Kick-off: six-axis robot arm for heavy spot welding and handling

The customer runs car-body lines with its own fitters and keeps its machines for many years. It needs a floor-mounted industrial robot arm that carries large welding guns and grippers. We plan 3,000 a year. The control cabinet exists and isn't part of this job.

What the arm must do:
- Carry 235 kg, with its centre of gravity on the tool flange's axis, 300 mm beyond the flange, in every pose.
- Reach 2.65 m from the base's turning axis to the centre of the wrist.
- Swing at least 300° about the base, bend the wrist at least 110° each way, and roll the tool at least 300° each way.
- Move at 90°/s or more about the base, 80°/s at shoulder and elbow, and 105°/s at each wrist axis.
- Run from 400 V three-phase, with a mean draw of 7.5 kW.

What it must fit:
- Eight M24 floor anchors, at ±325 by ±262.5 mm and ±262.5 by ±325 mm from the base's centre lines.
- Floor space of 1,150 x 800 mm, connectors included.
- Tools made for ISO 9409-1-160-11-M12.
- The plant's forklift: at most 1,600 kg.

The shop is dusty, with weld spatter and dripping cooling water, at 5 to 45 °C. Oil must not reach the panels.

The load must stay up when power fails. If someone is trapped, a bystander must be able to free any single axis with only 24 V from the cabinet. After a year switched off, the arm must still know its position.

The fitters must be able to change all oil with the arm in place, and to swap any one motor without opening another joint. A collision should cost them a small piece, not a large one.

Processes and suppliers are open.

The designer's answer:

**1. What 235 kg asks of each joint**

The load weighs 235 x 9.81 = 2,305 N. With the flange 200 mm beyond the wrist centre, it hangs 500 mm out.
- Wrist: 2,305 x 0.5 = 1,150 N m.
- Elbow, load level with its axis: 2,305 x 1.694 = 3,900 N m.
- Shoulder, lower arm at 85°: 2,305 x 2.825 = 6,500 N m.

With the arm's own weight I estimate 5,400 N m at the elbow and 13,200 N m at the shoulder, both still to be tested.

**2. Proportions that give the reach**

The shoulder stands 320 mm forward and 780 mm up. The lower arm is 1,135 mm long. The upper arm is 1,182.5 mm long and runs 200 mm above the elbow axis. With the lower arm at its limit of 85°, reach is 320 + 1,135 x sin 85° + √(1,182.5² + 200²) = 2,650 mm. If the elbow and upper-arm axes crossed, the elbow motor's shaft would run through the hollow tube that carries the wrist's cables. The three wrist axes meet in one point.

**3. Holding up the shoulder: springs**

Unaided, a 255:1 reducer would need 13,200 / 255 = 52 N m from its motor for as long as the arm is stretched out. A counterweight 0.6 m behind the axis that gives 8.2 kN m weighs 8,200 / (9.81 x 0.6) = 1,390 kg, which leaves only about 210 kg for the rest of the arm. A gas cylinder loses pressure, and the fitters would have to recharge it.

I choose two nested coil springs, of 29 and 24 mm wire, in a pivoted cast housing. They pull a crank of 200 mm on the lower arm. Their pull rises from about 25 kN upright to 41 kN at 85°, where it gives 41 x 0.20 = 8.2 kN m. The worst remainder over the travel is about 6.5 kN m (estimate).

**4. Drives, joint by joint**

| Axis | Motor x ratio, before losses | Reducer rating | Needed to hold |
|---|---|---|---|
| 1 | 30 x 182 = 5,460 N m | 4,500 | acceleration only |
| 2 | 30 x 255 = 7,650 | 7,000 | 6,500 |
| 3 | 30 x 236 = 7,080 | 5,600 | 5,400 |
| 4 | 13 x 105 = 1,370 | own gears | 1,150 and the tilting part |
| 5 | 8.5 x 177 = 1,500 | own gears | 1,150 and the tilting part |
| 6 | 8.5 x 105 = 890 | 780 | acceleration only |

Axes 1, 2 and 3 share one motor, so one spare serves three joints once the right pinion is pressed in. The fastest is motor 2: 90°/s x 255 is 3,825 rpm, against 4,000 allowed.

Axes 1, 2, 3 and 6 use bought cycloidal reducers whose own main bearings carry the joint. At axis 1 the load tips with 2,305 x 3.145 = 7.2 kN m, to which the arm's weight adds; the bearings are rated 21 kN m. At axis 6 it is 2,305 x 0.356 = 0.8 kN m against 2.1.

Every motor has a spring brake. At the shoulder, 60 x 255 = 15.3 kN m holds even the estimated 13.2 kN m without springs.

**5. A cable way through the turning joints**

Outside hoses would snag on panels. Axis 1 therefore has a hollow reducer, driven off centre through an 18:92 gear pair, with a sleeve of 70 mm bore. The harness runs inside the hollow lower arm, loops over the elbow and enters the rear of the arm tube. There the cables lie loose over 1.12 m and twist with axis 4.

A motor in line with axis 4 would block that way. Motor 4 lies beside the tube instead and drives it through two spur stages, 13:144 and 12:114. The tube turns in two taper roller bearings about 380 mm apart. Their front one sees 2,305 x 1.46 = 3.4 kN m from the load. The tube is weakest just behind it, at 126 mm outside and 102 mm inside: 3.2 x 10⁶ / 112,000 = 29 MPa, before shocks, the arm's weight and the notch at the bearing seat. The fatigue sum is due.

**6. A wrist that stays narrow**

A motor on axis 5 itself would stand 215 mm out from one cheek. Motor 5 lies across the wrist body instead, and three spur stages in one cheek give 177:1. The other cheek holds cables and plugs. Motor 6 rides between the cheeks.

**7. Materials and processes at 3,000 a year**

- Base, frame, lower arm, arm housing, arm tube, wrist, tilt and balancer housings: ductile iron, sand-cast with cores, then machined. Welding the lower arm from plate would put seams at its two openings, where stress peaks. Most milled faces stand proud of the skin.
- Gear covers and wrist cable cover: aluminium A356, gravity die-cast with draft. Connector box: A356, sand-cast.
- Gears and pinions: 16MnCr5, hobbed and case-hardened. All but the pinions of motors 1, 4 and 5 also have their flanks ground after hardening, because they are cut for fixed centres with almost no play.
- Balancer rod, pivots and tool flange: 42CrMo4, turned; the flange is forged first.
- Balancer springs: hot-coiled spring steel, peened and preset. Piston and rod guide: C45, forged and turned.
- Lids, flat covers and brackets: laser-cut steel sheet, bent where needed.
- Stop pads, stop cap and damper: moulded NBR. Gaskets: die-cut NBR. Cable sleeves: turned acetal. Tube liner: sawn ABS pipe.
- Bought: motors, four reducers, bearings, seals, connectors, clamps and screws.

**8. Overruns and collisions**

Axis 1 stops on a soft steel pin of 44 mm. The drive presses it with 7,800 / 0.29 = 27 kN. It should bend in a crash. One screw holds it, but it sits 54 mm deep with only about 23 mm free below, so the frame must come off to change it. The frame's screws are reached from under the base, so the arm has to leave the floor first. Before the frame is released for casting, the pin must get a seat that it can leave with the arm on its anchors, and it must still bend first. A bent pin cannot go up through its own bore, and raising the stop by the missing 31 mm would drive its cap into the frame's pads for fork pockets. What has to be worked out is a seat that opens to the front, with a cap and screws that outlast the 90 kN or so at which the pin bends. The model does not yet have this seat. Axes 2 and 3 stop on rubber pads backed by cast lugs, 2° past their travel. Axes 4 to 6 have no hard stops; the control limits them.

**9. Freeing a person, and remembering position**

A board in the frame passes 24 V to each brake through a button of its own, set in the cover over the board. A second board reads six resolvers and counts turns on a lithium battery. Both sit behind a gasketed cover that can be reached from outside.

**Order of assembly**

1. Bolt reducer 1 to the base; add centre gear and bearing.
2. Lower the frame on and screw it from below; add sleeve and motor 1.
3. Fit reducer 2, motor 2 and the lower arm.
4. Build the balancer in a press, hold it at length with a distance tool, and pin it in.
5. Build the upper arm on a bench and bolt it to the lower arm.
6. Build the wrist on a bench and bolt it to the tube.
7. Fit boards and harness, then close the covers; fill the oil and set the zero marks.

**Service**

- Each motor leaves on four screws with its pinion, 5 and 6 once the wrist's cable cover is off, and for 5 the plug bracket under it too. Motor 6 comes out with the wrist bent 90°. The brake leaves with the motor, so the joint must be propped first, and the oil drained wherever it stands above the motor's seat.
- Every gearbox has drain and fill or level plugs. Axis 5 is drained and filled with axis 4 at 180°.

**Check against the brief**

- Load, 235 kg at 300 mm: not shown. By estimate the static torque fits, but with margins too thin to rely on at axes 2 and 3 (6.5 of 7.0 and 5.4 of 5.6 kN m). The sum must be redone with weighed pieces, and gear life worked out, before the test.
- Reach: met, 2,650 mm, with nothing to spare.
- Travel: met, 340° at the base (300 asked), ±130° wrist bend (110), ±360° tool roll (300).
- Speed: met by motor speed, 100, 90, 90, 170, 120 and 190°/s. Acceleration under load is to be tested.
- Supply: 400 V met; the mean of 7.5 kW is to be tested on a real cycle.
- Anchors: pattern met, eight 30 mm holes as given. The shoulder's peak of 17.5 kN m and the springs' 8.2 together put about 25.7 x 10⁶ x 415 / 698,000 = 15 kN on the worst bolt, with axis 1 at 45°. Emergency stops add to that; the full pull, and what the buyer's floor bears, are open.
- Floor space: met by the base with its sockets, 1,004 x 720 of 1,150 x 800 mm; plugs and cables must be chosen to fit the 146 mm left. The parts that turn above it sweep wider.
- Tool face: met, eleven M12 and a 12 mm pin hole on a 160 mm circle.
- Mass: met, 1,390 of 1,600 kg by my estimate from the pieces. The frame has threaded pads for fork pockets, which aren't drawn yet.
- Dust, drips and oil: lip seals, O-rings and gaskets at the joints and covers; to be tested.
- Spatter and 5 to 45 °C: not shown. The exposed conduits, braids and cables need a spatter-proof grade; motor torque when hot and oil drag when cold must be worked out.
- Holding without power and freeing one axis: met. The brakes of axes 3, 4 and 5 hold 14.2, 2.1 and 2.1 kN m, well above their loads. A freed joint can drop, so the buttons still need a warning to prop it.
- Position after a year off: estimated at 19 months; to be tested.
- Oil in place and single motors: met, with a prop.
- Cheap collision damage: partly missed at axis 1, missed at axes 4 to 6. At axis 1 only the small pin should suffer, which is to be tested, but changing it means taking the arm off the floor and the frame off the base. At axes 2 and 3 a stop at full drive torque crushes the pads, which are then renewed. Axes 4 to 6 have no piece that gives first; one must be designed in.

Weak spots:
- The springs work close to their fatigue limit, so they are peened and preset; their life in years of real cycles must be calculated before release.
- Above about +60° the balancer's rod takes some side load, and the wear of its bushes is still to be calculated.
- The cable loops at axes 2, 3 and 5 change their bend more than I would like, and need a life test.
- Without flank grinding, the slow gears would bind.

design.py (build123d, millimetres) builds the pieces and their assembly, and ends with product, the parts list, where each made piece names the folder of its shop programs. Its other words: bodies: what moves as one, the first standing still; joins: how the copies of a body hold; joints: a tree, each at 0 in the pose drawn; loops: pins that close a linkage; couples: gears, screws, belts and cables; springs: their two ends; order: each copy with the way it comes from, and how far; show: about six seconds of the product at work; stands: false if it is held, hung or bolted down; mounted: what a wall, door or bench holds; yearly: how many are made in a year; spec: the ratings, loads, sizes and flows of such a product; drives: what moves each axis; tools: tool points with their payload; harnesses: wires and cables with their ends, holds and runs, cut to length; tolerances: datums, sizes and fits that matter, by piece. Part 1 of 5:

FILE: design.py
"""Six-axis industrial robot, 235 kg payload and 2.65 m reach, with a spring balancer on axis 2.

Each link has its own frame: X forward, Y toward the lower arm's side, Z up, origin on its axis.
A spot is (x, y) on a face square to Z, (x, z) on one square to Y and (y, z) on one square to X; a level is the third coordinate.
Outlines are corners (u, v, radius); turned profiles are corners (r, level, radius); hulls are circles (u, v, r).
"""

import math
from collections import namedtuple
from functools import cache

from build123d import *


Screws = namedtuple("Screws", "size length up spots seat")  # heads bear on the level `seat` and look along `up`
Gear = namedtuple("Gear", "module teeth shift start end backlash", defaults=(0.02,))  # at this backlash the flanks are ground after hardening
Bearing = namedtuple("Bearing", "name bore outside width set_back")  # set_back: how much narrower the outer ring is
Motor = namedtuple("Motor", "name side length flange pilot circle screw shaft nose socket centre_screw kg amps brake_amps")
Reducer = namedtuple("Reducer", "name flange thick body depth rim carrier top bore kg")
Spring = namedtuple("Spring", "outside wire coils free fitted")
Clip = namedtuple("Clip", "d reach rise")  # a P-clip: from its screw, and from its seat, to the middle of the cable
Facing = namedtuple("Facing", "up level")  # all faces of a casting at this level are milled
Bore = namedtuple("Bore", "up spots d top floor cored fit", defaults=(0, True))  # a fit has a lead-in and a finish cut
Holes = namedtuple("Holes", "up spots d top depth kind slant", defaults=("drill", Location()))  # drill, blind (drill), tap, fine (tap), ream or spot (face); slanted ones have a frame of their own
BackFace = namedtuple("BackFace", "up spot d level through fit", defaults=(False,))  # cut from behind, through a bore
Gap = namedtuple("Gap", "up spot d top floor through")  # the two inner faces of a fork, cut through its bore
Tick = namedtuple("Tick", "up start end level")  # an engraved zero mark


def ring(count, circle, start=0, at=(0, 0)):
    """Spots evenly spaced on a pitch circle."""
    return [polar(circle / 2, start + 360 * k / count, at) for k in range(count)]


def polar(r, angle, at=(0, 0)):
    return at[0] + r * math.cos(math.radians(angle)), at[1] + r * math.sin(math.radians(angle))


def grid(us, vs):
    return [(u, v) for u in us for v in vs]


def both(spots):
    """The spots and their mirror images about the first coordinate's axis."""
    return [*spots, *[(u, -v, *rest) for u, v, *rest in reversed(spots) if abs(v) > 0.01]]


def centres(a, b):
    return a.module * (a.teeth + b.teeth) / 2


def heading(a, b):
    return math.degrees(math.atan2(b[1] - a[1], b[0] - a[0]))


# ---------------------------------------------------------------- axes
SHOULDER = (320, 780)
LOWER_ARM = 1135
ELBOW = (0, LOWER_ARM)
TUBE_AXIS = (0, 200)
UPPER_ARM = 1182.5
FLANGE_FACE = 200
POSE_2, POSE_3 = -18, 4
RANGE_2, RANGE_3 = (-65, 85), (-180, 70)
PAYLOAD, LOAD_CENTRE = 235, 300  # beyond the flange

# ---------------------------------------------------------------- general
PITCH = {3: 0.5, 4: 0.7, 5: 0.8, 6: 1, 8: 1.25, 10: 1.5, 12: 1.75, 16: 2, 27: 2, 100: 2}  # M27 and M100 are fine threads
CLEARANCE = {3: 3.4, 4: 4.5, 5: 5.5, 6: 6.6, 8: 9, 10: 11, 12: 13.5, 16: 17.5}
CAP_HEAD = {3: (5.5, 2.5), 4: (7, 3), 5: (8.5, 4), 6: (10, 5), 8: (13, 6), 10: (16, 8), 12: (18, 10), 16: (24, 14)}  # ISO 4762: head, key
COUNTERBORE = {5: 10, 6: 12, 8: 16, 12: 20}
LEAD_IN = 0.6
EDGE_BREAK = 0.4  # the programs break the cut edges of the castings and of the large laser-cut covers by this much; they are drawn square
SLIP = 0.04  # comes off a spigot's diameter
TIGHT = 0.03  # goes onto a pressed shank's diameter, and comes off the seat of a pressed bearing
SNUG = 0.02  # comes off a diamond pin's head
SHRINK = 0.0016  # share of the diameter that comes off the bore of a shrunk wheel
END_PLAY = 0.5  # of a floating bearing
SHIM = 0.5  # chosen at assembly, for a gear shaft's preload
SQUEEZE = 0.2  # share of an O-ring's cord, or of a gasket's thickness
GASKET = 2
GASKET_GAP = GASKET * (1 - SQUEEZE)
LIP_SQUEEZE = 0.4
DRILL_POINT = 140
PINION_PLAY = 0.12  # a motor's pinion meshes on fixed centres; the stages after it divide its play by 10 to 36
COVER_TIGHT = 0.07  # comes off the seat of a bearing in aluminium, which still grips it when 70 K warmer
ZERO_PIN, TICK_DEPTH = 8, 1  # axes 1 to 3 stand at zero when a gauge pin enters both its holes; axes 4 to 6 when their ticks meet and the tool flange is level
PLUG_D, PLUG_PITCH, PLUG_LENGTH, PLUG_COLLAR = 16, 1.5, 12, 21  # DIN 908 M16 x 1.5
OIL_WAY = 9
DOWEL_D, DOWEL_LENGTH = 8, 16
SHEET = 3

# ---------------------------------------------------------------- bought drives
# Their suppliers build motors and reducers with the robot maker's own flanges and shaft ends.
BIG_MOTOR = Motor("AC servo motor 400 V 5.5 kW, 30 N m at stall, 90 N m peak, 4000 rpm at most, with resolver and 24 V brake 60 N m", 180, 285, 18, 130, 215, 12, 38, 40, 24, 8, 26, 15, 1)
ARM_MOTOR = Motor("AC servo motor 400 V 3 kW, 13 N m at stall, 39 N m peak, 4000 rpm at most, with resolver and 24 V brake 20 N m", 130, 270, 14, 95, 150, 8, 28, 40, 14, None, 13, 6.5, 0.7)
WRIST_MOTOR = Motor("AC servo motor 400 V 2 kW, 8.5 N m at stall, 25 N m peak, 4000 rpm at most, with resolver, 24 V brake 12 N m and moulded-in leads", 100, 215, 10, 80, 115, 6, 25, 22, 14, None, 7.5, 4.5, 0.5)
TILT_MOTOR = WRIST_MOTOR._replace(name=WRIST_MOTOR.name.replace("moulded-in leads", "sockets on its lid"))
SOCKET_DEPTH, CENTRE_THREAD = 42, 24  # of the seat in a motor shaft into which its pinion is pressed, and of the thread behind it
MOTOR_PLUGS_BACK, MOTOR_PLUGS_APART, MOTOR_PLUGS_OUT = 32, 36, 14
GLAND, GLAND_BACK, LID_BLOCK = (14, 24, 18), 80, (12, 40, 27)  # where the leads of motor 6 leave, and the block with the sockets of motor 5
REDUCER_1 = Reducer("hollow cycloidal reducer, 35.6:1, rated 4500 N m, with main bearings 21 kN m and seals", 510, 35, 440, 25, 93, 370, 105, 100, 92)
REDUCER_2 = Reducer("cycloidal reducer, 255:1, rated 7000 N m, with main bearings 15 kN m and seals", 420, 30, 360, 105, 44, 320, 56, 60, 95)
REDUCER_3 = Reducer("cycloidal reducer, 236:1, rated 5600 N m, with main bearings 11 kN m and seals", 350, 25, 300, 70, 44, 250, 56, 60, 59)
REDUCER_6 = Reducer("cycloidal reducer, 105:1, rated 780 N m, with main bearings 2.1 kN m and seals", 186, 12, 140, 56, 18, 120, 28, 30, 9)
RATIO_1, RATIO_2, RATIO_3, RATIO_6 = 35.6, 255, 236, 105
SHAFT_BEARING = Bearing("gear shaft tapered roller bearing, 27 kN", 25, 47, 15, 3.5)
CUP_THROAT, CUP_ANGLE = 37.4, 16  # the small end and the slope of its cup's raceway
THIN_BEARING = Bearing("deep groove ball bearing 61820", 100, 125, 13, 0)
SUPPORT_BEARING = THIN_BEARING._replace(name="deep groove ball bearing 61820-2RS, sealed and greased for life")
FRONT_BEARING = Bearing("taper roller bearing 32928", 140, 190, 32, 7)
REAR_BEARING = Bearing("taper roller bearing 32924", 120, 165, 29, 6)
TILT_BEARING = Bearing("crossed roller bearing RB10016, 31.7 kN", 100, 140, 16, 0)
PIVOT_BEARING = Bearing("spherical roller bearing 22208", 40, 80, 23, 0)
FRONT_SEAL, REAR_SEAL, TILT_SEAL, EYE_SEAL, ROD_SEAL = (160, 190, 15), (90, 110, 12), (110, 130, 8), (50, 68, 8), (50, 62, 7)
SUPPORT_SEAL, TRUNNION_SEAL = (100, 114, 8), (50, 80, 8)
CENTRE_SEAL, CARRIER_1_RING, DRAIN_RING = (80, 100, 10), (300, 3), (14, 2)  # an O-ring is (bore, cord)

# ---------------------------------------------------------------- base
DECK = 205
SOLE = 12  # the casting's underside, above its eight pads
BASE_SKIN = [(0, SOLE), (345, SOLE), (340, 160, 18), (266, 200), (262, DECK), (0, DECK)]
BASE_RING = 155  # underside of the ring that carries gearbox 1
BASE_ROOM = [(0, 0), (333, 0), (328, 152, 12), (270, 182, 6), (262, BASE_RING), (217, BASE_RING), (217, DECK), (0, DECK)]
FOOT = [(375, 360, 25), (203, 360, 12), (170, 270), (285, 165), (375, 203, 12)]
FOOT_TOP, FOOT_SEAT, FOOT_PAD, FOOT_BOSS = 46, 49, 66, 54
FOOT_BOLTS, FOOT_HOLE = [(325, 262.5), (262.5, 325)], 30  # for M24
FOOT_JACK, FOOT_TIES, GUIDE_HOLE = (332, 322), [(358, 305), (318, 346)], 16
FOOT_WEB, WEB_SIDES = [(300, 40), (358, 40), (322, 168, 14), (190, 196), (190, 40)], (192, 216)
BASE_RIB, RIB_WIDTH = [(270, 150), (336, 150), (326, 194, 10), (270, 202)], 28
RIB_ANGLES = [side + k * 12 for side in (0, 90, 270) for k in (-2.5, -1.5, -0.5, 0.5, 1.5, 2.5)]
BASE_REAR = -440
DUCT = both([(BASE_REAR + 3, 150, 8), (-250, 150)])
DUCT_ROOM, DUCT_TOP = both([(BASE_REAR + 24, 138, 8), (-285, 138)]), 196
DUCT_LAND = [(-140, 40, 10), (140, 40, 10), (140, 172, 10), (-140, 172, 10)]
DUCT_WINDOW = [(-102, 50, 15), (102, 50, 15), (102, 160, 15), (-102, 160, 15)]
STOP_RADIUS, STOP_PIN_D = 290, 44
STOP_LUG_AT, STOP_LUG, STOP_LUG_ROOT, STOP_LUG_TOP = (-306, 0), (80, 39, 6), 218, 268
STOP_CAP, STOP_CAP_TOP = (90, 54, 8), 285
STOP_CAP_SCREW = Screws(6, 20, "+Z", [STOP_LUG_AT], STOP_LUG_TOP + 10)
DRAIN_1_PORT, DRAIN_1_PLUG, DRAIN_1_SEAT = (0, -238), (0, 178), -330  # gearbox 1 drains through its flange and the base
PLATE_PAD, PLATE_PAD_AT, PLATE_PAD_FACE = (84, 104, 5), (0, 84), -348  # for the rating plate
ZERO_1 = (-40, -284)
BOTTOM = 17  # seat of the bottom plate
BOTTOM_SCREWS = Screws(6, 12, "-Z", both([polar(313, 20), polar(313, 75), polar(313, 125), (-400, 122)]), BOTTOM - SHEET)
CASE_1_SCREWS = Screws(12, 70, "-Z", ring(24, 478, 7.5), BASE_RING)
BOX_REAR, BOX_TOP, BOX_WALL = -604, 198, 7
BOX = both([(BOX_REAR + 3, 175, 8), (-570, 225, 12), (-475, 225, 12), (BASE_REAR - 3, 175, 8)])
BOX_SCREWS = Screws(8, 20, "-X", grid((-122, 122), (66, 146)), BASE_REAR - 3 - BOX_WALL)
BOX_WINDOW = [(-136, 50, 10), (136, 50, 10), (136, 162, 10), (-136, 162, 10)]
CONNECTOR_PLATE = [(-164, 26, 8), (164, 26, 8), (164, 186, 8), (-164, 186, 8)]
PLATE_SEAT, LID_SEAT = BOX_REAR - GASKET_GAP, BOX_TOP + GASKET_GAP
PLATE_SCREWS = Screws(6, 12, "-X", grid((-151, 0, 151), (38, 174)), PLATE_SEAT - SHEET)
LID = both([(-629, 180, 10), (-580, 230, 12), (-472, 230, 12), (BASE_REAR - 1, 178, 8)])
LID_POSTS, LID_BOSSES = grid((-562, -483), (-212, 212)), grid((-593, -451), (-70, 70))
LID_SCREWS = Screws(6, 16, "+Z", LID_POSTS + LID_BOSSES, LID_SEAT + SHEET)
POWER_INLET, SIGNAL_INLET = (-35, 106), (75, 106)
EARTH_SCREW = Screws(6, 12, "+Z", [(-520, -140)], 60)
INLET_CUTOUT, INLET_HOLES = (84, 36), grid((-51.5, 51.5), (-16, 16))  # heavy-duty bulkhead housing, size 16 B

# ---------------------------------------------------------------- frame
FRAME_SEAT = DECK + REDUCER_1.top
PILOT = 6  # depth of a carrier's pilot
FRAME_TOP, FLOOR_TOP = 408, 388
FLOOR = [(0, FRAME_SEAT - PILOT), (215, FRAME_SEAT - PILOT), (215, 332, 10), (272, 350, 10), (272, 378, 10), (240, FLOOR_TOP), (104, FLOOR_TOP, 8), (88, FRAME_TOP - 5), (0, FRAME_TOP - 5)]
GEAR_1_ROOF = 370
GEAR_1_ROOM = [(0, 300), (182, 300), (182, FRAME_SEAT - 3), (148, FRAME_SEAT - 3), (148, 350, 3), (226, 353, 6), (226, 375, 6), (82, 375, 4), (76, GEAR_1_ROOF), (39, GEAR_1_ROOF), (39, 420), (0, 420)]
PINION_1, CENTRE_GEAR = Gear(3, 18, 0, 332, 362, PINION_PLAY), Gear(3, 92, 0, 334, 360)
MOTOR_1_ANGLE, MOTOR_1_SEAT = 225, 428
MOTOR_1 = polar(centres(PINION_1, CENTRE_GEAR), MOTOR_1_ANGLE)
CARRIER_1_SCREWS = Screws(12, 150, "-Z", ring(20, 332, MOTOR_1_ANGLE)[2:-1], DECK - REDUCER_1.depth)
CENTRE_GEAR_SCREWS = Screws(8, 40, "+Z", ring(8, 146), CENTRE_GEAR.end)
SLEEVE_1_D = 84
FRAME_FACE, TOWER_FRONT, TOWER_BACK, MOTOR_2_SEAT = 40, 36, -226, -110
TOWER = [(95, 372, 20), (285, 468, 116), (*SHOULDER, 245)]
TOWER_EDGE = 12
TOWER_CORNER = (TOWER[0][0] - TOWER[0][2] + TOWER_EDGE, TOWER_FRONT - TOWER_EDGE)  # a cast fillet spreads the load of this corner into the floor
TOWER_FOOT = [(0, FLOOR_TOP - 2), (52, FLOOR_TOP - 2), (35, FRAME_TOP - 5), (TOWER_EDGE - 1, FRAME_TOP - 5, 22), (TOWER_EDGE - 1, 430), (0, 430)]
TOWER_SIDE = [(TOWER_FRONT, 300), (TOWER_FRONT, 1060), (-128, 1060), (TOWER_BACK, 630, 200), (TOWER_BACK, 300)]
GEAR_2_ROOM = [(0, 50), (177, 50), (177, 6, 4), (230, 2, 14), (230, -90, 20), (130, -90, 10), (122, -82), (62, -82), (62, -120), (0, -120)]
MOTOR_2_RECESS = [(0, -104), (214, -104, 24), (222, -240), (0, -240)]
TUNNEL, TUNNEL_SIDES = [(88, 389, 15), (350, 389, 40), (420, 536, 15), (88, 536, 15)], (-114, 23)
TOWER_CORE = [(88, 515, 6), (236, 515, 6), (88, 678, 10)]
FRONT_CORE = [(340, 445, 6), (389, 445, 6), (470, 581, 6), (340, 516, 6)]  # hollows the wedge between the front wall and the shoulder
TOWER_POCKET = [(410, 486, 6), (460, 570, 6), (375, 570, 6)]
CABLE_OVAL = [(222, 476, 54), (288, 470, 54)]
BOARD_WALL, BOARD_SEAT = -126, -230
BOARD_COVER = BOARD_SEAT - GASKET_GAP
BOARD_ROOM = [(97, 385, 12), (325, 385, 12), (380, 452, 12), (380, 480, 12), (345, 562, 12), (97, 562, 12)]
BOARD_COVER_SCREWS = Screws(6, 12, "-Y", [(94, 382), (210, 375), (330, 376), (390, 466), (351, 570), (210, 572), (94, 565), (87, 473)], BOARD_COVER - SHEET)
BOARD_PORT, BOARD_PORT_D = (262, 505), 50
BUTTONS = [(122, 411 + 25 * k) for k in range(6)]
STANDOFF, BOARD = 8, 1.6
SMB_AT, SMB_SIZE = (247, 432), (140, 80)
BRAKE_BOARD_AT, BRAKE_BOARD_SIZE = (137, 474), (60, 140)
BOARD_MARGIN = 5
BATTERY_AT, BATTERY_SIZE = (345, 478), (32, 54, 18)
GUSSET, GUSSET_SIDES, GUSSET_BOSSES = [(90, 360), (90, 690), (-30, 400, 20), (-30, 360)], (-222, -204), [(0, 415), (50, 415), (50, 505)]
MOTOR_2_SILL = 580
BALANCER_PIVOT, BALANCER_Y = (-349, 638), 194
EAR_INSIDE, EAR_OUTSIDE = 202, 242  # from the balancer's middle
CRADLE_SIDE = [(*BALANCER_PIVOT, 62), (-238, 468, 122), (-80, 356, 10), (-92, 522, -130)]
CRADLE_TOP = 420  # a deep floor keeps the outer ear in line under the balancer's pull
CRADLE_END = [(BALANCER_Y - EAR_OUTSIDE, 720), (BALANCER_Y - EAR_OUTSIDE, 354, 30), (275, 354, 120), (BALANCER_Y + EAR_OUTSIDE, 455, 110), (BALANCER_Y + EAR_OUTSIDE, 720),
              (BALANCER_Y + EAR_INSIDE, 720), (BALANCER_Y + EAR_INSIDE, 510, 110), (262, CRADLE_TOP, 120), (BALANCER_Y - EAR_INSIDE, CRADLE_TOP, 30), (BALANCER_Y - EAR_INSIDE, 720)]
PIVOT_FLANGE_D, PIVOT_SEAT, PIVOT_SHANK = 92, EAR_OUTSIDE - 8, 50
STOP_PIN_TIP, STOP_PIN_SEAT, STOP_PIN_END = 222, 322, 376  # the soft pin bears the drive's 27 kN; in a crash it bends from 90 kN, takes 6 kJ, and is renewed
STOP_PIN_SCREW = Screws(10, 160, "-Z", [(STOP_RADIUS, 0)], STOP_PIN_TIP + 10)
CASE_2_SCREWS = Screws(12, 50, "+Y", ring(28, 392, 0, SHOULDER), FRAME_FACE + REDUCER_2.thick)
FRAME_PLUGS, FLOOR_PLUG = [polar(156, angle, SHOULDER) for angle in (90, 270)], (-60, 112)
LEVEL_1_PLUG, LEVEL_1_SEAT = (0, 363), -276
LIFT_PADS, LIFT_PAD, LIFT_FACE, LIFT_HOLES = [(-162, 329), (162, 329)], (94, 46, 6), -233, grid((-31, 0, 31), (-12, 12))  # for fork lift pockets
RIM_BOSSES, RIM_BOSS_FACE = [polar(229, angle, SHOULDER) for angle in (0, 15)], -196
RECESS_BOSS = polar(180, 53, SHOULDER)
TOWER_EAR, TOWER_EAR_SIDES, TOWER_EAR_HOLES = [(76, 790), (150, 925), (76, 925, 6)], (-34, -12), [(86, 886), (86, 911)]  # for the user's hoses

# ---------------------------------------------------------------- lower arm
HUB_FACE, HUB_RIM, HUB_R, HUB_BORE = 90, 268, 190, 170
CUP_FACE, CUP_R, CUP_BORE = 175, 160, 144
ARM_OUTSIDE, ARM_WALL = 350, 10
ARM_ROWS = [(0, -185, 185, 97), (130, -130, 238, 104), (270, -99, 254, 140), (420, -114, 238, 174), (560, -135, 219, 180), (700, -156, 201, 180),
            (850, -178, 186, 180), (1000, -187, 173, 180), (LOWER_ARM, -156, 156, 181)]  # height, rear edge, front edge, inner face
ARM_FACET = (62, 36)
# Toward both openings the walls swell inward by a row's fifth size, and the hollow runs into the cups' bores without a ledge
ARM_ROOM_ROWS = [(40, -162, 186, 114, 14), (150, -120, 238, 116, 14), (*ARM_ROWS[2], 3), *ARM_ROWS[3:-2], (980, -186, 174, 194, 5), (1070, -142, 142, 196, 8)]
DRESS_BOSSES = [(48, 850), (-68, 850), (115, 640), (104, 505), (-12, 505)]  # for the user's hoses
ARM_PADS, ARM_PAD = [(150, 260), (85, 920)], (18, 54, 5)
SHOULDER_SCOOP, SCOOP_LEAN = [(HUB_RIM, -260), (400, -260), (400, 178), (HUB_RIM, 105, 60)], 12
ELBOW_SLOPE = [(400, LOWER_ARM - 200), (400, LOWER_ARM + 200), (HUB_RIM - 12, LOWER_ARM + 200), (HUB_RIM - 12, LOWER_ARM - 20, 120)]
CARRIER_2_SCREWS = Screws(16, 45, "+Y", ring(20, 276, 9), HUB_FACE + PILOT + 22)
CARRIER_3_SCREWS = Screws(12, 40, "+Y", ring(20, 216, 9, ELBOW), CUP_FACE + PILOT + 20)
HUB_SEAT_D, CUP_SEAT_D, RUN_OUT = 310, 244, 3.5  # the faced seats of these screws end in a cast groove
HUB_WINDOW, CUP_WINDOW = 230, 180
ARM_WINDOWS = [[(58, 535, 32), (55, 562, 32)], [(30, 760, 32), (27, 787, 32)]]
ARM_BOSSES = [(112, 490), (-28, 490), (112, 630), (-28, 630)]
CRANK, CRANK_ANGLE = 200, 199
EYE_PIN = polar(CRANK, CRANK_ANGLE)
LUG_R, LUG_BOSS_R, LUG_GAP, LUG_BACK, LUG_FACE, EYE_SHAFT_END = 44, 29, 50, 104, 246, 142
EYE_SHAFT_SCREW = Screws(12, 130, "+Y", [EYE_PIN], LUG_FACE + 6)
DAMPER, DAMPER_HOLES = (30, 44, 22), [(0, -9), (0, 9)]  # wide, long, high
# Past each end of axes 2 and 3, a cast striker meets a rubber pad that a cast lug backs; the pad's screws carry no load.
STOP_PAD, STOP_PAD_HOLES, OVERRUN = (42, 40, 20), [(-10, 0), (10, 0)], 2
STRIKER_2, STRIKER_2_RADII, STRIKER_2_TOP, PAD_2 = (72, 84), (216, 274), 44, (246, 66)  # angles of the flanks; a pad's radius and level
STRIKER_3, STRIKER_3_RADII, LUG_3_TOP, PAD_3 = (28, 42), (180, 220), 132, (199, 152)
LUG_2 = [(217, 0, 3), (270, 0, 1.5), (212, 104, 3), (200, 96, 3)]  # outward, and back from the pad's seat
LUG_3 = [(178, 0, 3), (220, 0, 4), (209, 50, 6), (168, 50, 4)]
ZERO_2, ZERO_3 = polar(260, 78), polar(200, -123)
BUFFER_HEIGHT, BUFFER_Y, BUFFER_SEAT = 720, 232, 202  # a rubber fender on the front edge; the upper arm passes beside it, and only the elbow's pads stop axis 3

# ---------------------------------------------------------------- balancer: origin on its pivot, X toward the eye
BALANCER_REAR, BALANCER_NOSE, SPRING_SEAT = -172, 378, 345
BALANCER_SKIN = [(166, BALANCER_REAR), (196, BALANCER_REAR), (196, -140, 5), (177, -126, 10), (177, 345, 35), (84, 370, 10), (76, BALANCER_NOSE), (37, BALANCER_NOSE),
                 (37, SPRING_SEAT), (76, SPRING_SEAT, 3), (79, SPRING_SEAT - 16, 2), (88, SPRING_SEAT - 16, 3), (90, SPRING_SEAT, 1.5),  # a spigot centres the inner spring
                 (152.5, SPRING_SEAT, 2), (154, SPRING_SEAT - 22, 10), (166, SPRING_SEAT - 50, 15)]  # and the narrowing bore the outer one
TRUNNION_D, TRUNNION_FACE = 116, 198
TRUNNION_FLOOR = TRUNNION_FACE - TRUNNION_SEAL[2] - PIVOT_BEARING.width
TRUNNION_RIB, TRUNNION_RIB_SIDES = [(-150, 164), (0, 164), (0, 190), (-150, 184)], (40, 54)
BALANCER_TIES = Holes("-X", ring(4, 374, 45), 7, BALANCER_REAR - 3, 46)  # they hold the casting on the mill
END_COVER_D, END_COVER_BORE, END_COVER = 388, 90, 12
END_COVER_SCREWS = Screws(10, 30, "-X", ring(8, 362, 22.5), BALANCER_REAR - END_COVER)
SAFETY_COVER_D, SAFETY_COVER = 170, 12
SAFETY_COVER_SCREWS = Screws(10, 25, "-X", ring(4, 135, 45), BALANCER_REAR - END_COVER - SAFETY_COVER)
GUIDE_SCREWS = Screws(8, 25, "+X", ring(6, 116), BALANCER_NOSE + 12)
ROD_D, ROD_LENGTH, ROD_THREAD = 50, 531, 27
EYE_R, EYE_NECK, EYE_WIDTH = 54, 88, 42
PISTON_D, PISTON, PISTON_STEP = 290, 16, 12  # a step centres each spring
PISTON_RIM, PISTON_DISH, NUT_ROOM = 8, 2 * PISTON_STEP, 62  # the rim lies back from the rod's shoulder, round the nut
EYE_IN_FRAME = polar(CRANK, CRANK_ANGLE - POSE_2, SHOULDER)
BALANCER_LENGTH = math.dist(BALANCER_PIVOT, EYE_IN_FRAME)
PISTON_FACE = BALANCER_LENGTH - EYE_NECK - ROD_LENGTH
# The springs pull 25 kN with the arm upright and 41 kN at full stretch; with the rated load they leave the drive about 6.5 kN m at most
SPRINGS = {name: Spring(*sizes, SPRING_SEAT - PISTON_FACE + PISTON_DISH - k * PISTON_STEP)
           for k, (name, *sizes) in enumerate([("Outer", 300, 29, 7.2, 802), ("Inner", 232, 24, 8.8, 734)])}  # 3 and 3.5 mean diameters long, too stout to buckle

# ---------------------------------------------------------------- arm housing and axis 4
HOUSING_FACE, MOTOR_3_SEAT, HOUSING_NOSE = 125, -52, 255
BARREL = [(0, -160), (118, -160), (118, 170, 30), (112, 200, 30), (112, HOUSING_NOSE), (0, HOUSING_NOSE)]
BARREL_ROOM = [(0, -132), (104, -132, 12), (104, 165, 20), (90, 192, 6), (0, 192)]
SPINDLE_ROOM = [(0, -180), (76, -180), (76, -132), (69, -125), (69, 185), (88, 192), (88, 260), (0, 260)]
DRUM = [(0, HOUSING_FACE), (175, HOUSING_FACE), (175, HOUSING_FACE - 4), (179, HOUSING_FACE - 4, 3), (179, 84, 12), (159, 48, 20), (126, MOTOR_3_SEAT + 4, 6), (0, MOTOR_3_SEAT + 4)]
DRUM_ROOM = [(0, 130), (147, 130), (147, 53, 3), (128, 36, 10), (88, -16, 10), (62, -28), (62, -60), (0, -60)]
CASE_3_SCREWS = Screws(10, 45, "+Y", ring(28, 326), HOUSING_FACE + REDUCER_3.thick)
GEAR_4_FRONT, GEAR_4_FLOOR, GEAR_4_SPLIT, MOTOR_4_SEAT = -150, -175, -240, -139
PINION_4, WHEEL_4 = Gear(1.25, 13, 0.4, -201, MOTOR_4_SEAT - ARM_MOTOR.nose, PINION_PLAY), Gear(1.25, 144, -0.4, -199, -181)
SHAFT_4, TUBE_GEAR = Gear(2.5, 12, 0.4, -258, -201), Gear(2.5, 114, -0.4, -256, -204)
SHAFT_4_AT = polar(centres(SHAFT_4, TUBE_GEAR), 162, TUBE_AXIS)
MOTOR_4 = polar(centres(PINION_4, WHEEL_4), 228, SHAFT_4_AT)
GEAR_CASE, GEAR_CASE_RIM = [(*TUBE_AXIS, 174), (*SHAFT_4_AT, 120), (*MOTOR_4, 92)], 23
GEAR_CASE_SPOTS = [polar(r - 11, angle, (y, z)) for (y, z, r), angles in zip(GEAR_CASE, ((-100, -68, -36, -4, 28, 60, 90), (100, 150), (185, 250))) for angle in angles]
GEAR_CASE_DOWELS = [polar(163, -20, TUBE_AXIS), polar(109, 125, SHAFT_4_AT)]
COVER_4_SCREWS = Screws(8, 35, "-X", GEAR_CASE_SPOTS, GEAR_4_SPLIT - 20)
COVER_4_BACK, COVER_4_BOSS, COVER_4_SEAL = -312, -338, -283
COVER_4_DOME = [(GEAR_4_SPLIT, 0), (-246, 1), (-264, 2.5), (-284, 6), (-302, 16), (COVER_4_BACK, 38)]  # level, inset
COVER_4_ROOM = [(GEAR_4_SPLIT + 1, GEAR_CASE_RIM), (-286, GEAR_CASE_RIM + 2), (-303, 42)]
SLEEVE_4_D, SLEEVE_4_BORE, SLEEVE_4_FLANGE, SLEEVE_4_SEAT, SLEEVE_4_MOUTH = 60, 50, 92, COVER_4_BOSS + 1, -351
SLEEVE_4_RING, CABLE_SEAL_D, CABLE_SEAL_SEAT, CABLE_SEAL = (SLEEVE_4_D, 2), 56, SLEEVE_4_MOUTH + 10, 24  # they shut the cable way into the wrist
LINER_D, LINER_WALL, LINER_START, LINER_LENGTH = 90, 2, -120, 780  # it keeps the twisting cables off the cast skin
LINER_RING, LINER_RINGS = (LINER_D, 106, 30), (-100, 140)  # foam, before it is squeezed into the spindle
SLEEVE_4_SCREWS = Screws(4, 25, "-X", ring(3, 78, 90, TUBE_AXIS), SLEEVE_4_MOUTH - SHEET)
LOAD_PAD, LOAD_HOLES = 330, grid((-95, 95), (-48, 48))
SIDE_BOSSES, MOTOR_SIDE_BOSS, MOTOR_SIDE_FACE = [(-75, 215), (75, 215)], (108, 272), -106  # for the user's hoses
DRUM_KEEL, DRUM_KEEL_FACE = [(-114, -80, 6), (0, -160, 30), (114, -80, 6), (0, 0)], -36
TUBE_END, TUBE_TAIL, WRIST_PILOT = 632.5, -300, 150
FRONT_BEARING_SEAT, REAR_BEARING_SEAT = 205, GEAR_4_FLOOR + REAR_BEARING.width
FRONT_JOURNAL, REAR_JOURNAL = FRONT_BEARING.bore + 0.025, REAR_BEARING.bore + 0.025  # m6
TUBE_GEAR_SEAT, TUBE_GEAR_BORE, TUBE_THREAD = 105, 104.91, 100  # shrunk on, the gear holds 4.4 kN m without its key
TUBE_SHIM = (120.2, 150, 2)  # chosen at assembly, for the bearings' preload with the gear hard on its shoulder
TUBE_SHOULDER = GEAR_4_FLOOR - TUBE_SHIM[2]
TUBE_SKIN = [(102, 258), (102, 274, 4), (88, 296, 30), (88, 478, 40), (83, 498, 40), (83, 612.5)]
TUBE_ROOM = [(66, TUBE_END + 5), (66, 600, 10), (72, 585, 10), (75, 274, 15), (51, 232, 20), (51, -120, 30), (33, -175, 20), (33, TUBE_TAIL)]
WRIST_FLANGE_D = 208
WRIST_SCREWS = Screws(10, 40, "-X", ring(16, 186, 11.25), TUBE_END - 20)
TUBE_KEY, SHAFT_KEY = (28, 16, 70, 10), (8, 7, 18, 4)  # DIN 6885: width, height, length, depth in the shaft
PINION_KEYS = {24: (8, 7, 36, 4), 14: (5, 5, 28, 3)}  # by the shank's diameter; by themselves they bear the peak torque at 68 and 77 MPa
TUBE_KEY_AT = -216
WINDOW_FACE, WINDOW_COVER = 90, [(352, 0, 36), (428, 0, 36)]
WINDOW = [(365, 0, 23), (415, 0, 23)]
WINDOW_SPOTS = grid((329, 451), (-11, 11))
BLANKING_FACE, BLANKING_AT, BLANKING_SIZE, BLANKING_HOLES = 86, (520, 0), (52, 40), [(-17, 0), (17, 0)]

# ---------------------------------------------------------------- wrist: origin where axes 4, 5 and 6 meet
WRIST_REAR = TUBE_END - UPPER_ARM
FORK_GAP, FORK_THROAT, GEAR_5_SPLIT, CABLE_SPLIT = 80, -232, 130, -122
CABLE_CHEEK = CABLE_SPLIT + GASKET_GAP
TILT_GEAR, SHAFT_5B = Gear(4, 54, -0.35, 114, 152), Gear(4, 14, 0.35, 104, 153)
WHEEL_5B, SHAFT_5A = Gear(2, 96, -0.2, 155, 172), Gear(2, 17, 0.2, 151, 173)
WHEEL_5A, PINION_5 = Gear(1.25, 122, -0.3, 118, 134), Gear(1.25, 15, 0.3, 114, 136, PINION_PLAY)
SHAFT_5B_AT = (-centres(TILT_GEAR, SHAFT_5B), 0)
SHAFT_5A_AT = (SHAFT_5B_AT[0] - centres(WHEEL_5B, SHAFT_5A), 0)
MOTOR_5 = (SHAFT_5A_AT[0] - centres(WHEEL_5A, PINION_5), 0)
MOTOR_5_SEAT, TILT_BEARING_SEAT, TILT_FLOOR, GEAR_5_FLOOR, WHEEL_5A_HUB = 92, 88, 104, 114, 115
CHEEK, CHEEK_RIM = [(0, 0, 146), (-125, 0, 141), (-335, 0, 100), (-125, 0, 141)], 22
WRIST_ROWS = [(-515, 200, 200, 98), (-470, 208, 206, 84), (-410, 222, 218, 58), (-330, 228, 238, 36), (-240, 228, 256, 26), (-140, 228, 270, 24)]  # x, width, height, corner
WRIST_WALL, THROAT_WALL = 11, 14
THROAT_SCREWS = Screws(8, 12, "+X", grid((-36, 36), (-50, 0, 50)), FORK_THROAT)  # they close the holes that hold the casting on the mill
FORK_RELIEF, RELIEF_SWEEP = [(90, FORK_GAP), (122, 96), (165, 103), (222, 103)], 155
CHEEK_SPOTS = both([*[polar(135, angle) for angle in (10, 32, 54, 76, 98)], (-70, 132), (-120, 130), (-170, 123), (-225, 112), (-280, 101), *[polar(89, angle, (-335, 0)) for angle in (90, 120, 150, 180)]])
CHEEK_DOWELS = [polar(135, 43), (-305, -96.5)]
COVER_5_SCREWS = Screws(8, 25, "+Y", CHEEK_SPOTS, GEAR_5_SPLIT + 13)
COVER_5_CROWN, COVER_5_TOP, COVER_5_DISHES = 194, 200, 197
COVER_5_RIDGE = [(0, 0, 52), (-300, 0, 52)]
COVER_5_DOME = [(GEAR_5_SPLIT, 0), (139, 1.5), (152, 5), (172, 20), (186, 45), (COVER_5_CROWN, 68)]  # level, inset
COVER_5_ROOM = [(GEAR_5_SPLIT - 1, CHEEK_RIM), (156, CHEEK_RIM + 5), (175, 38), (186, 72)]
CABLE_COVER_DOME = [(CABLE_SPLIT, 0), (-129, 1), (-137, 3.5), (-149, 12), (-157, 27), (-162, 52)]
CABLE_COVER_ROOM = [(CABLE_SPLIT + 1, 19), (-146, 21), (-153, 32), (-156, 54)]
CABLE_COVER_SCREWS = Screws(6, 20, "-Y", both([polar(136, 25), polar(136, 85), (-215, 115), polar(90, 135, (-335, 0))]), CABLE_SPLIT - 11)
MOTOR_5_HATCH = [(-320, 0, 72), (-344, 0, 72)]
CHEEK_POCKET, CHEEK_POCKET_FLOOR = both([(-234, 82, 14), (-78, 24, 10)]), -92
RETAINER_SCREWS = Screws(5, 12, "+Y", ring(12, 158, 15), TILT_FLOOR + 3.5)
TILT_SIDE, MOTOR_6_SEAT, TILT_NOSE = 78, 40, 144
TILT_BODY = both([(-62, 66, 30), (92, 66)])
TILT_CONE = [(0, 62), (70, 62), (77, 88, 20), (93, 121, 6), (93, TILT_NOSE), (0, TILT_NOSE)]
TILT_ROOM = [(0, 30), (37, 30), (37, 62), (55, 66, 4), (67, 86), (67, 150), (0, 150)]
# The tilt gear's hub bears on the tilt housing. Its screws, of class 12.9 at 48 kN, hold 2300 N m by friction; its pins alone bear the drive's peak at 174 MPa
TILT_CIRCLE, TILT_PIN_D, TILT_PIN_LENGTH, TILT_PIN_DEPTH = 78, 10, 30, 12
TILT_PINS, TILT_GEAR_SCREWS = ring(5, TILT_CIRCLE), Screws(10, 70, "+Y", ring(5, TILT_CIRCLE, 23) + ring(5, TILT_CIRCLE, -23), 126)
LEAD_CHANNEL = (28, 64)  # width, and depth from the motor's axis, of the way by which motor 6's gland and leads go in
TILT_PLUG, TILT_PLUG_SEAT = (54, 0), 65  # one above and one below
CASE_6_DOWEL, FLANGE_DOWEL = [(0, 83)], [(0, -52)]
SUPPORT_SCREWS = Screws(6, 45, "-Y", ring(6, 82, 30), -107)
SUPPORT_BORE = 62
CASE_6_SCREWS = Screws(8, 25, "+X", ring(16, 166, 11.25), TILT_NOSE + REDUCER_6.thick)
FLANGE_SCREWS = Screws(8, 25, "+X", ring(15, 80, 0), TILT_NOSE + REDUCER_6.top + 11)
FLANGE_D, TOOL_PILOT, TOOL_SPOTS, TOOL_SCREW = 200, 100, ring(12, 160, 90), 12  # ISO 9409-1-160-11-M12

# ---------------------------------------------------------------- what holds the harness
CLAMP_RISE, CLAMP_WIDTH, CLAMP_HOLES = 28, 20, [(0, -20), (0, 20)]
TRUNK_D, ARM_TRUNK_D, WRIST_TRUNK_D, TILT_TRUNK_D, BOARD_TRUNK_D, BRANCH_D = 31, 42, 25, 10.5, 21, 24
SADDLE_FOOT, SADDLE_HOLES, SADDLE_PAD = 12, [(0, -24), (0, 24)], (26, 68, 8)
GROMMET, TILT_GROMMET, BOARD_GROMMET = 8, -90, BOARD_WALL + 4  # length, and levels of their middles
BRACKET, BRACKET_WIDTH, BRACKET_FOOT, BRACKET_HOLES = 4, 64, 44, [(-30, -18), (-30, 18)]
SHORT_LEG, LONG_LEG = 48, 228  # height of the clamp on a bracket
BASE_CLAMP, BASE_CLAMP_SEAT = (-388, 0), 136  # it hangs from the duct's roof
TOWER_SADDLE, TOWER_SADDLE_SEAT = (-165, 550), 50
BARREL_SADDLE, BARREL_SADDLE_SEAT, DRUM_SADDLE = (212, TUBE_AXIS[1]), -130, (60, -132)
CENTRE_BRACKET = (0, BRACKET + CLAMP_RISE)
SHOULDER_BRACKET = (346, 488)
ARM_CLAMPS = [(72, 340), (-62, 790)]
ELBOW_BRACKET, ELBOW_BRACKET_SEAT = (162, 0), 324
REAR_CLAMP, REAR_CLAMP_SEAT = (-205, -90), 22
# A bracket over motor 5 has a leg with the clip that ends the twist of axis 4, and a flange that holds the plugs of motor 6; its sizes count from the motor's axis and its seat
PLUG_BRACKET, PLUG_BRACKET_SEAT, PLUG_BRACKET_END, PLUG_BRACKET_HOLES = 2, -126, 54, [(0, -65), (0, 65)]
PLUG_LEG, PLUG_LEG_SIDES, LEG_HOLE = 48, (6, 42), (32.5, -38)
PLUG_FLANGE, PLUG_FLANGE_SIDES, PLUG_CUTOUTS = 26, (22, 67), {"motor": ((33.5, 16), (14.2, 10)), "resolver": ((54, 16), (16.3, 7.3))}  # for Mini-Fit and Micro-Fit panel housings
LEG_CLIP, CHEEK_CLIP, CLIP_WIDTH, CLIP_LEGS = Clip(15, 14.5, 9.8), Clip(10, 13, 7.3), 12, 1.8
CHEEK_CLIP_AT = (-190, 78)  # it holds the fixed end of the loop of axis 5


# ================================================================ sketches and features
ADD, CUT, KEEP = Mode.ADD, Mode.SUBTRACT, Mode.INTERSECT
PLANES = {"X": Plane.YZ, "Y": Plane.XZ, "Z": Plane.XY}
AXES = {"X": Vector(1, 0, 0), "Y": Vector(0, 1, 0), "Z": Vector(0, 0, 1)}
CENTRE = [(0, 0)]


def sign(up):
    return -1 if up[0] == "-" else 1


def opposite(up):
    return ("-" if sign(up) > 0 else "+") + up[-1]


def point(axis, spot, level):
    return PLANES[axis[-1]].from_local_coords(spot) + AXES[axis[-1]] * level


def seat(up, spot=(0, 0), level=0, turn=0):
    """A place whose Z looks along `up`, and whose X lies `turn` degrees from the spot's first coordinate toward its second."""
    return Plane(point(up, spot, level), point(up, polar(1, turn), 0), AXES[up[-1]] * sign(up)).location


def outline(corners, grow=0):
    """A polygon whose corners may have a radius, grown all round by `grow`."""
    with BuildSketch() as sketch:
        spots = [corner[:2] for corner in corners]
        clockwise = sum(a[0] * b[1] - a[1] * b[0] for a, b in zip(spots, spots[1:] + spots[:1])) < 0
        Polygon(*(spots[::-1] if clockwise else spots), align=None)
        for u, v, radius in (corner for corner in corners if len(corner) > 2):
            fillet(sketch.vertices().sort_by_distance((u, v, 0))[0], radius)
        if grow:
            offset(amount=grow)
    return sketch.sketch


def hull(circles, grow=0):
    """The outline of a belt led anticlockwise round the circles; a negative radius bends it inward."""
    circles = [(u, v, r + grow) for u, v, r in circles]
    pairs = list(zip(circles, circles[1:] + circles[:1]))
    normals = [heading(a, b) - math.degrees(math.acos((a[2] - b[2]) / math.dist(a[:2], b[:2]))) for a, b in pairs]
    with BuildSketch() as sketch:
        with BuildLine():
            for (a, b), normal, following in zip(pairs, normals, normals[1:] + normals[:1]):
                wrap = (following - normal) % 360 - 360 * (b[2] < 0)
                Line(polar(a[2], normal, a), polar(b[2], normal, b))
                ThreePointArc(*(polar(b[2], normal + wrap * share, b) for share in (0, 0.5, 1)))
        make_face()
    return sketch.sketch


def oblong(width, height, radius=0, spots=CENTRE, turn=0):
    with BuildSketch() as sketch:
        with Locations(*spots):
            if radius:
                RectangleRounded(width, height, radius, rotation=turn)
            else:
                Rectangle(width, height, rotation=turn)
    return sketch.sketch


def circles(spots, d):
    with BuildSketch() as sketch:
        with Locations(*spots):
            Circle(d / 2)
    return sketch.sketch


def hexagon(across_flats):
    with BuildSketch() as sketch:
        RegularPolygon(across_flats / 2, 6, major_radius=False)
    return sketch.sketch


def octagon(side, diagonal, spot=(0, 0), turn=0):
    """A square with its corners cut off to `diagonal` across."""
    with BuildSketch() as sketch:
        with Locations(spot):
            Rectangle(side, side, rotation=turn)
            Rectangle(diagonal, diagonal, rotation=turn + 45, mode=KEEP)
        fillet(sketch.vertices(), 4)
    return sketch.sketch


def motor_flange(motor, spot=(0, 0), turn=0):
    return octagon(motor.side, motor.circle + 2.2 * motor.screw + 2, spot, turn)


def laid(axis, sketch, level):
    return Pos(AXES[axis[-1]] * level) * PLANES[axis[-1]].location * sketch


def prism(axis, sketch, start, end, mode=ADD):
    """Extrudes a sketch from one level to another."""
    return extrude(laid(axis, sketch, min(start, end)), abs(end - start), dir=AXES[axis[-1]], mode=mode)


def rounded_prism(axis, sketch, start, end, radius, ends=(0, -1)):
    """A prism, not yet part of the piece, with the edges of its lower (0) and upper (-1) end rounded."""
    with BuildPart() as block:
        prism(axis, sketch, start, end)
        levels = block.edges().group_by(Axis((0, 0, 0), AXES[axis]))
        fillet([edge for end in ends for edge in levels[end]], radius)
    return block.part


def turned(axis, profile, spots=CENTRE, mode=ADD, slant=Location()):
    """Revolves a profile about the axis through each spot."""
    with BuildPart() as body:
        revolve(Plane.XZ * outline(profile), Axis.Z)
    add([slant * seat(axis[-1], spot) * body.part for spot in spots], mode=mode)


def dome(axis, circles, steps, mode=ADD, ruled=False):
    """Lofts a hull through steps (level, inset)."""
    loft([laid(axis, hull(circles, -inset), level) for level, inset in steps], ruled=ruled, mode=mode)


def scallops(circles, screws):
    """Notches in a cover's rim for the heads of its screws; their floors are spot-faced."""
    rim, out, width = hull(circles).wire(), sign(screws.up), COUNTERBORE[screws.size] + 1.5
    ends = [(spot, tuple(rim.closest_points(spot)[0])[:2]) for spot in screws.spots]
    with BuildPart() as notches:
        for spots in ends:
            dome(screws.up, [(*spot, width / 2) for spot in spots], [(screws.seat + out * 0.5, 0), (screws.seat + out * 50, -1.5)], ruled=True)
    add(notches.part, mode=CUT)


def thread_pitch(holes):
    return PLUG_PITCH if holes.kind == "fine" else PITCH[holes.d]


def pilot_drill(holes):
    """Diameter and full depth of the drill that opens these holes."""
    if holes.kind in ("tap", "fine"):
        return round(holes.d - thread_pitch(holes), 1), holes.depth + 2 * thread_pitch(holes)
    if holes.kind == "ream":
        return holes.d - 0.2, holes.depth + 1
    return holes.d, holes.depth


def machine(cuts):
    """Takes a list of cuts out of the piece."""
    for cut in cuts:
        down = -sign(cut.up)
        if isinstance(cut, Bore):
            r, lead = cut.d / 2, LEAD_IN * cut.fit
            mouth = [(r + lead, cut.top), (r, cut.top + down * lead)] if lead else [(r, cut.top)]
            turned(cut.up, [(0, cut.top), *mouth, (r, cut.floor), (0, cut.floor)], cut.spots, CUT)
        elif isinstance(cut, Holes):
            d, depth = pilot_drill(cut)
            tip = 0 if cut.kind == "spot" else d / 2 / math.tan(math.radians(DRILL_POINT / 2))
            wall = [(cut.d / 2, 0), (cut.d / 2, cut.depth)] + [(d / 2, cut.depth), (d / 2, depth)] * (d < cut.d)
            turned(cut.up, [(r, cut.top + down * deep) for r, deep in [(0, 0), *wall, (0, depth + tip)]], cut.spots, CUT, cut.slant)
        elif isinstance(cut, BackFace):
            prism(cut.up, circles([cut.spot], cut.d), cut.level, cut.level + down * 3, CUT)
            if cut.fit:
                r, inside = cut.through / 2, cut.level - down * LEAD_IN
                turned(cut.up, [(0, cut.level), (r + LEAD_IN, cut.level), (r, inside), (0, inside)], [cut.spot], CUT)
        elif isinstance(cut, Gap):
            prism(cut.up, circles([cut.spot], cut.d), cut.top, cut.floor, CUT)
        elif isinstance(cut, Tick):
            deep = 0.95 * TICK_DEPTH
            dome(cut.up, [(*cut.start, TICK_DEPTH), (*cut.end, TICK_DEPTH)], [(cut.level - down, -1), (cut.level + down * deep, deep)], CUT, ruled=True)


def tapped(screws, face):
    """The tapped holes that these screws enter at the level `face`."""
    return Holes(screws.up, screws.spots, screws.size, face, math.ceil(screws.length - abs(screws.seat - face) + 2 * PITCH[screws.size]), "tap")


def passing(screws, face):
    """The clearance holes for these screws, drilled from the joint's face."""
    return Holes(opposite(screws.up), screws.spots, CLEARANCE[screws.size], face, abs(screws.seat - face) + 1)


def sunk(screws, top):
    """Counterbores for the heads, from the level `top`."""
    return Holes(screws.up, screws.spots, COUNTERBORE[screws.size], top, abs(top - screws.seat), "spot")


def plug_holes(up, spots, face, depth):
    return Holes(up, spots, PLUG_D, face, depth, "fine")


def plug_port(up, spots, face, reach):
    """Holes for plugs, with oil ways that go on to the depth `reach`."""
    return [plug_holes(up, spots, face, 14), Holes(up, spots, OIL_WAY, face - sign(up) * 17, reach - 17)]


def saddle_screws(up, spot, face, turn=0):
    return Screws(6, 20, up, moved(SADDLE_HOLES, spot, turn), face + sign(up) * SADDLE_FOOT)


def striker(flanks, radii):
    (first, second), (inner, outer) = flanks, radii
    return outline([(*polar(r, angle), 3) for r, angle in ((inner, first), (outer, first), (outer, second), (inner, second))])


def stops(flanks, travel):
    """For each end of a striker's travel: the line on which its flank meets the pad, and the side on which the pad lies."""
    return [(flanks[0] - travel[1] - OVERRUN, -1), (flanks[1] - travel[0] + OVERRUN, 1)]


def stop_lug(corners, centre, line, side):
    return outline([(*moved([(u, side * (STOP_PAD[2] + v))], centre, line)[0], r) for u, v, r in corners])


def pad_seat(pad, centre, line, side):
    origin = point("Y", moved([(pad[0], side * STOP_PAD[2])], centre, line)[0], pad[1])
    return Plane(origin, point("Y", polar(1, line), 0), point("Y", polar(1, line - side * 90), 0)).location


def motor_screws(motor, up, spot, face, turn=0):
    length = 5 * round((motor.flange + 1.5 * motor.screw) / 5)
    return Screws(motor.screw, length, up, ring(4, motor.circle, 45 + turn, spot), face + sign(up) * motor.flange)


def shaft_pocket(up, spot, top, floor, tight=TIGHT, cored=0):
    """The seat of a gear shaft's bearing, relieved under the inner ring."""
    return [Bore(up, [spot], SHAFT_BEARING.outside - tight, top, floor, cored), Bore(up, [spot], 39, floor, floor - sign(up) * 1.5, cored, False)]

def ring_groove(size, face, into, spot=(0, 0)):
    """The groove for an O-ring, in a face square to Z whose metal lies above it (1) or below it (-1)."""
    inner, outer, floor = size[0] / 2, size[0] / 2 + 1.3 * size[1], face + into * size[1] * (1 - SQUEEZE)
    turned("Z", [(inner, face), (outer, face), (outer, floor), (inner, floor)], [spot], CUT)


def moved(spots, at, turn=0):
    return [polar(math.hypot(*spot), heading((0, 0), spot) + turn, at) for spot in spots]


def about(screws, centre):
    return screws._replace(spots=[(u - centre[0], v - centre[1]) for u, v in screws.spots])


def board_holes(size, at=(0, 0)):
    return moved(grid(*[(BOARD_MARGIN - side / 2, side / 2 - BOARD_MARGIN) for side in size]), at)


def tip_radius(gear):
    return gear.module * (gear.teeth / 2 + 1 + gear.shift)


def cut_teeth(gear):
    """Cuts the gaps of a 20 degree involute gear about Z; a tooth stands on X."""
    pressure, pitch_r = math.radians(20), gear.module * gear.teeth / 2
    base, tip = pitch_r * math.cos(pressure), tip_radius(gear)
    root = tip - 2.25 * gear.module
    half = (math.pi / 2 + 2 * gear.shift * math.tan(pressure) - gear.backlash / gear.module) / gear.teeth

    def flank(r, side):
        roll = math.acos(min(base / r, 1))
        thick = math.degrees(half + math.tan(pressure) - pressure - math.tan(roll) + roll)
        return polar(r, 180 / gear.teeth + side * (180 / gear.teeth - thick))

    foot = max(root, base)
    shares = (0, 0.03, 0.12, 0.27, 0.46, 0.72, 1) if gear.teeth < 20 else (0, 0.2, 0.42, 0.7, 1) if gear.module > 3 else (0, 0.47, 1)
    radii = [foot + (tip + 0.1 - foot) * share for share in shares]
    with BuildSketch() as gap:
        with BuildLine():
            for side in (-1, 1):
                for k in range(0, len(radii) - 1, 2):
                    ThreePointArc(*(flank(r, side) for r in radii[k:k + 3]))
                if foot > root:
                    Line(flank(root, side), flank(foot, side))
            Line(flank(root, -1), flank(root, 1))
            Polyline(flank(radii[-1], -1), polar(tip + 1, 180 / gear.teeth), flank(radii[-1], 1))
        make_face()
    prism("Z", Sketch([Rot(0, 0, 360 * k / gear.teeth) * gap.face() for k in range(gear.teeth)]), gear.start, gear.end, CUT)


def chamfered(profile, size=0.5):
    """A turned profile with its outer corners broken."""
    area = sum(a[0] * b[1] - a[1] * b[0] for a, b in zip(profile, profile[1:] + profile[:1]))
    corners = []
    for before, corner, after in zip(profile[-1:] + profile, profile, profile[1:] + profile[:1]):
        back, on = Vector(before) - Vector(corner), Vector(after) - Vector(corner)
        if corner[0] and on.cross(back).Z * area > 0 and abs(back.dot(on)) < 1e-6 and min(back.length, on.length) > 2.5 * size:
            corners += [tuple(Vector(corner) + way.normalized() * size)[:2] for way in (back, on)]
        else:
            corners.append(corner)
    return corners


def stepped(outside, inside=()):
    """A turned profile from steps (diameter, from, to) in rising order, outside and inside."""
    bore = inside or [(0, outside[0][1], outside[-1][2])]
    walls = [[(d / 2, level) for d, *levels in steps if levels[0] != levels[1] for level in levels] for steps in (outside, bore)]
    return chamfered(walls[0] + walls[1][::-1])


# ================================================================ castings: the blank, its cuts, the piece
def quarters(spots):
    return [(su * u, sv * v) for su in (1, -1) for sv in (1, -1) for u, v in spots]


def machined(blank, cuts):
    with BuildPart() as piece:
        add(blank)
        machine(cuts)
    return piece.part


@cache
def base_blank():
    with BuildPart() as base:
        turned("Z", BASE_SKIN)
        for sx, sy in grid((1, -1), (1, -1)):
            add(rounded_prism("Z", outline([(sx * x, sy * y, *r) for x, y, *r in FOOT]), SOLE, FOOT_TOP, 5, [-1]))
            add(rounded_prism("Y", outline([(sx * (u + 8), z, *r) for u, z, *r in FOOT_WEB]), *(sy * y for y in WEB_SIDES), 6))
            add(rounded_prism("X", outline([(sy * (u - 6), z, *r) for u, z, *r in FOOT_WEB]), *(sx * x for x in WEB_SIDES), 6))
        rib = rounded_prism("Y", outline(BASE_RIB), -RIB_WIDTH / 2, RIB_WIDTH / 2, 5)
        add([Rot(0, 0, angle) * rib for angle in RIB_ANGLES])
        add(rounded_prism("Z", outline(DUCT), SOLE, DUCT_TOP, 6, [-1]))
        prism("X", outline(DUCT_LAND), BASE_REAR, BASE_REAR + 10)
        prism("Y", oblong(*PLATE_PAD, [PLATE_PAD_AT]), PLATE_PAD_FACE, -300)
        turned("Z", BASE_ROOM, mode=CUT)
        add(rounded_prism("Z", outline(DUCT_ROOM), 0, DUCT_TOP - 12, 6, [-1]), mode=CUT)
        prism("X", outline(DUCT_WINDOW), BASE_REAR, BASE_REAR + 30, CUT)
        # stop lug on its flared root, bosses of the clamp, the drain and the gauge pin
        loft([laid("Z", oblong(STOP_LUG[0], width, STOP_LUG[2], [STOP_LUG_AT]), z) for width, z in ((90, 160), (110, DUCT_TOP - 2), (STOP_CAP[1], STOP_LUG_ROOT))], ruled=True)
        extrude(laid("Z", oblong(*STOP_LUG, [STOP_LUG_AT]), STOP_LUG_ROOT), STOP_LUG_TOP - STOP_LUG_ROOT, taper=1)
        prism("Z", oblong(26, 62, 8, [BASE_CLAMP]), BASE_CLAMP_SEAT, DUCT_TOP - 2)
        prism("Y", circles([DRAIN_1_PLUG], 30), DRAIN_1_SEAT, -255)
        prism("Z", circles([ZERO_1], 26), 184, DECK)
        prism("Z", circles(quarters(FOOT_BOLTS), FOOT_PAD), 0, SOLE)
        prism("Z", circles(quarters(FOOT_BOLTS), FOOT_BOSS), FOOT_TOP, FOOT_SEAT)
        prism("Z", circles(quarters(FOOT_BOLTS), FOOT_HOLE - 6), 0, FOOT_SEAT, CUT)
        prism("Z", circles([(x * 1.02, y * 1.02) for x, y in BOTTOM_SCREWS.spots], 36), BOTTOM + 3, BOTTOM + 22)
        prism("Z", circles(BOTTOM_SCREWS.spots, 16), BOTTOM, BOTTOM + 3)
    return base.part


BASE_CLAMP_SCREWS = Screws(6, 70, "+Z", moved(CLAMP_HOLES, BASE_CLAMP), DUCT_TOP)
BASE_TIES = Holes("+Z", quarters(FOOT_TIES), 8, FOOT_TOP, FOOT_TOP - SOLE + 1)
BASE_CUTS = [
    Facing("-Z", 0), Facing("-Z", BOTTOM), Facing("-Z", BASE_RING), tapped(BOTTOM_SCREWS, BOTTOM),
    Bore("-Z", quarters(FOOT_BOLTS), FOOT_HOLE, 0, FOOT_SEAT + 3, FOOT_HOLE - 6, False), Holes("-Z", quarters([FOOT_JACK]), GUIDE_HOLE, SOLE, FOOT_TOP - SOLE + 1, "ream"),
    Facing("+Z", DECK), Facing("+Z", FOOT_SEAT), Bore("+Z", CENTRE, REDUCER_1.body, DECK, BASE_RING - 1, REDUCER_1.body - 6), passing(CASE_1_SCREWS, DECK),
    Facing("+Z", STOP_LUG_TOP), tapped(STOP_CAP_SCREW, STOP_LUG_TOP), Holes("+Z", [ZERO_1], ZERO_PIN, DECK, 14, "ream"), Holes("+Z", [DRAIN_1_PORT], OIL_WAY, DECK, DECK - DRAIN_1_PLUG[1] + 6),
    Holes("+Z", BASE_CLAMP_SCREWS.spots, CLEARANCE[6], DUCT_TOP, DUCT_TOP - BASE_CLAMP_SEAT + 1),
    Facing("-X", BASE_REAR), tapped(BOX_SCREWS, BASE_REAR), Facing("-Y", DRAIN_1_SEAT), *plug_port("-Y", [DRAIN_1_PLUG], DRAIN_1_SEAT, DRAIN_1_PORT[1] - DRAIN_1_SEAT - 1)]


def make_base():
    return machined(base_blank(), [BASE_TIES, *BASE_CUTS])


@cache
def connector_box_blank():
    with BuildPart() as box:
        add(rounded_prism("Z", outline(BOX), SOLE, BOX_TOP, 5, [0]))
        prism("X", outline(DUCT_LAND), BASE_REAR - 5, BASE_REAR)
        prism("X", outline(CONNECTOR_PLATE), BOX_REAR, BOX_REAR + 5)
        prism("Z", outline([(x, y, 14) for x, y, _ in BOX], -BOX_WALL), SOLE + BOX_WALL, BOX_TOP, CUT)
        prism("Z", circles(LID_POSTS, 18), SOLE + 2, BOX_TOP)
        prism("Z", circles(LID_BOSSES, 15), BOX_TOP - 24, BOX_TOP)
        prism("Z", circles(EARTH_SCREW.spots, 16), SOLE + 2, EARTH_SCREW.seat)
        prism("X", outline(DUCT_WINDOW), BASE_REAR - 20, BASE_REAR, CUT)
        prism("X", outline(BOX_WINDOW), BOX_REAR, BOX_REAR + 20, CUT)
    return box.part
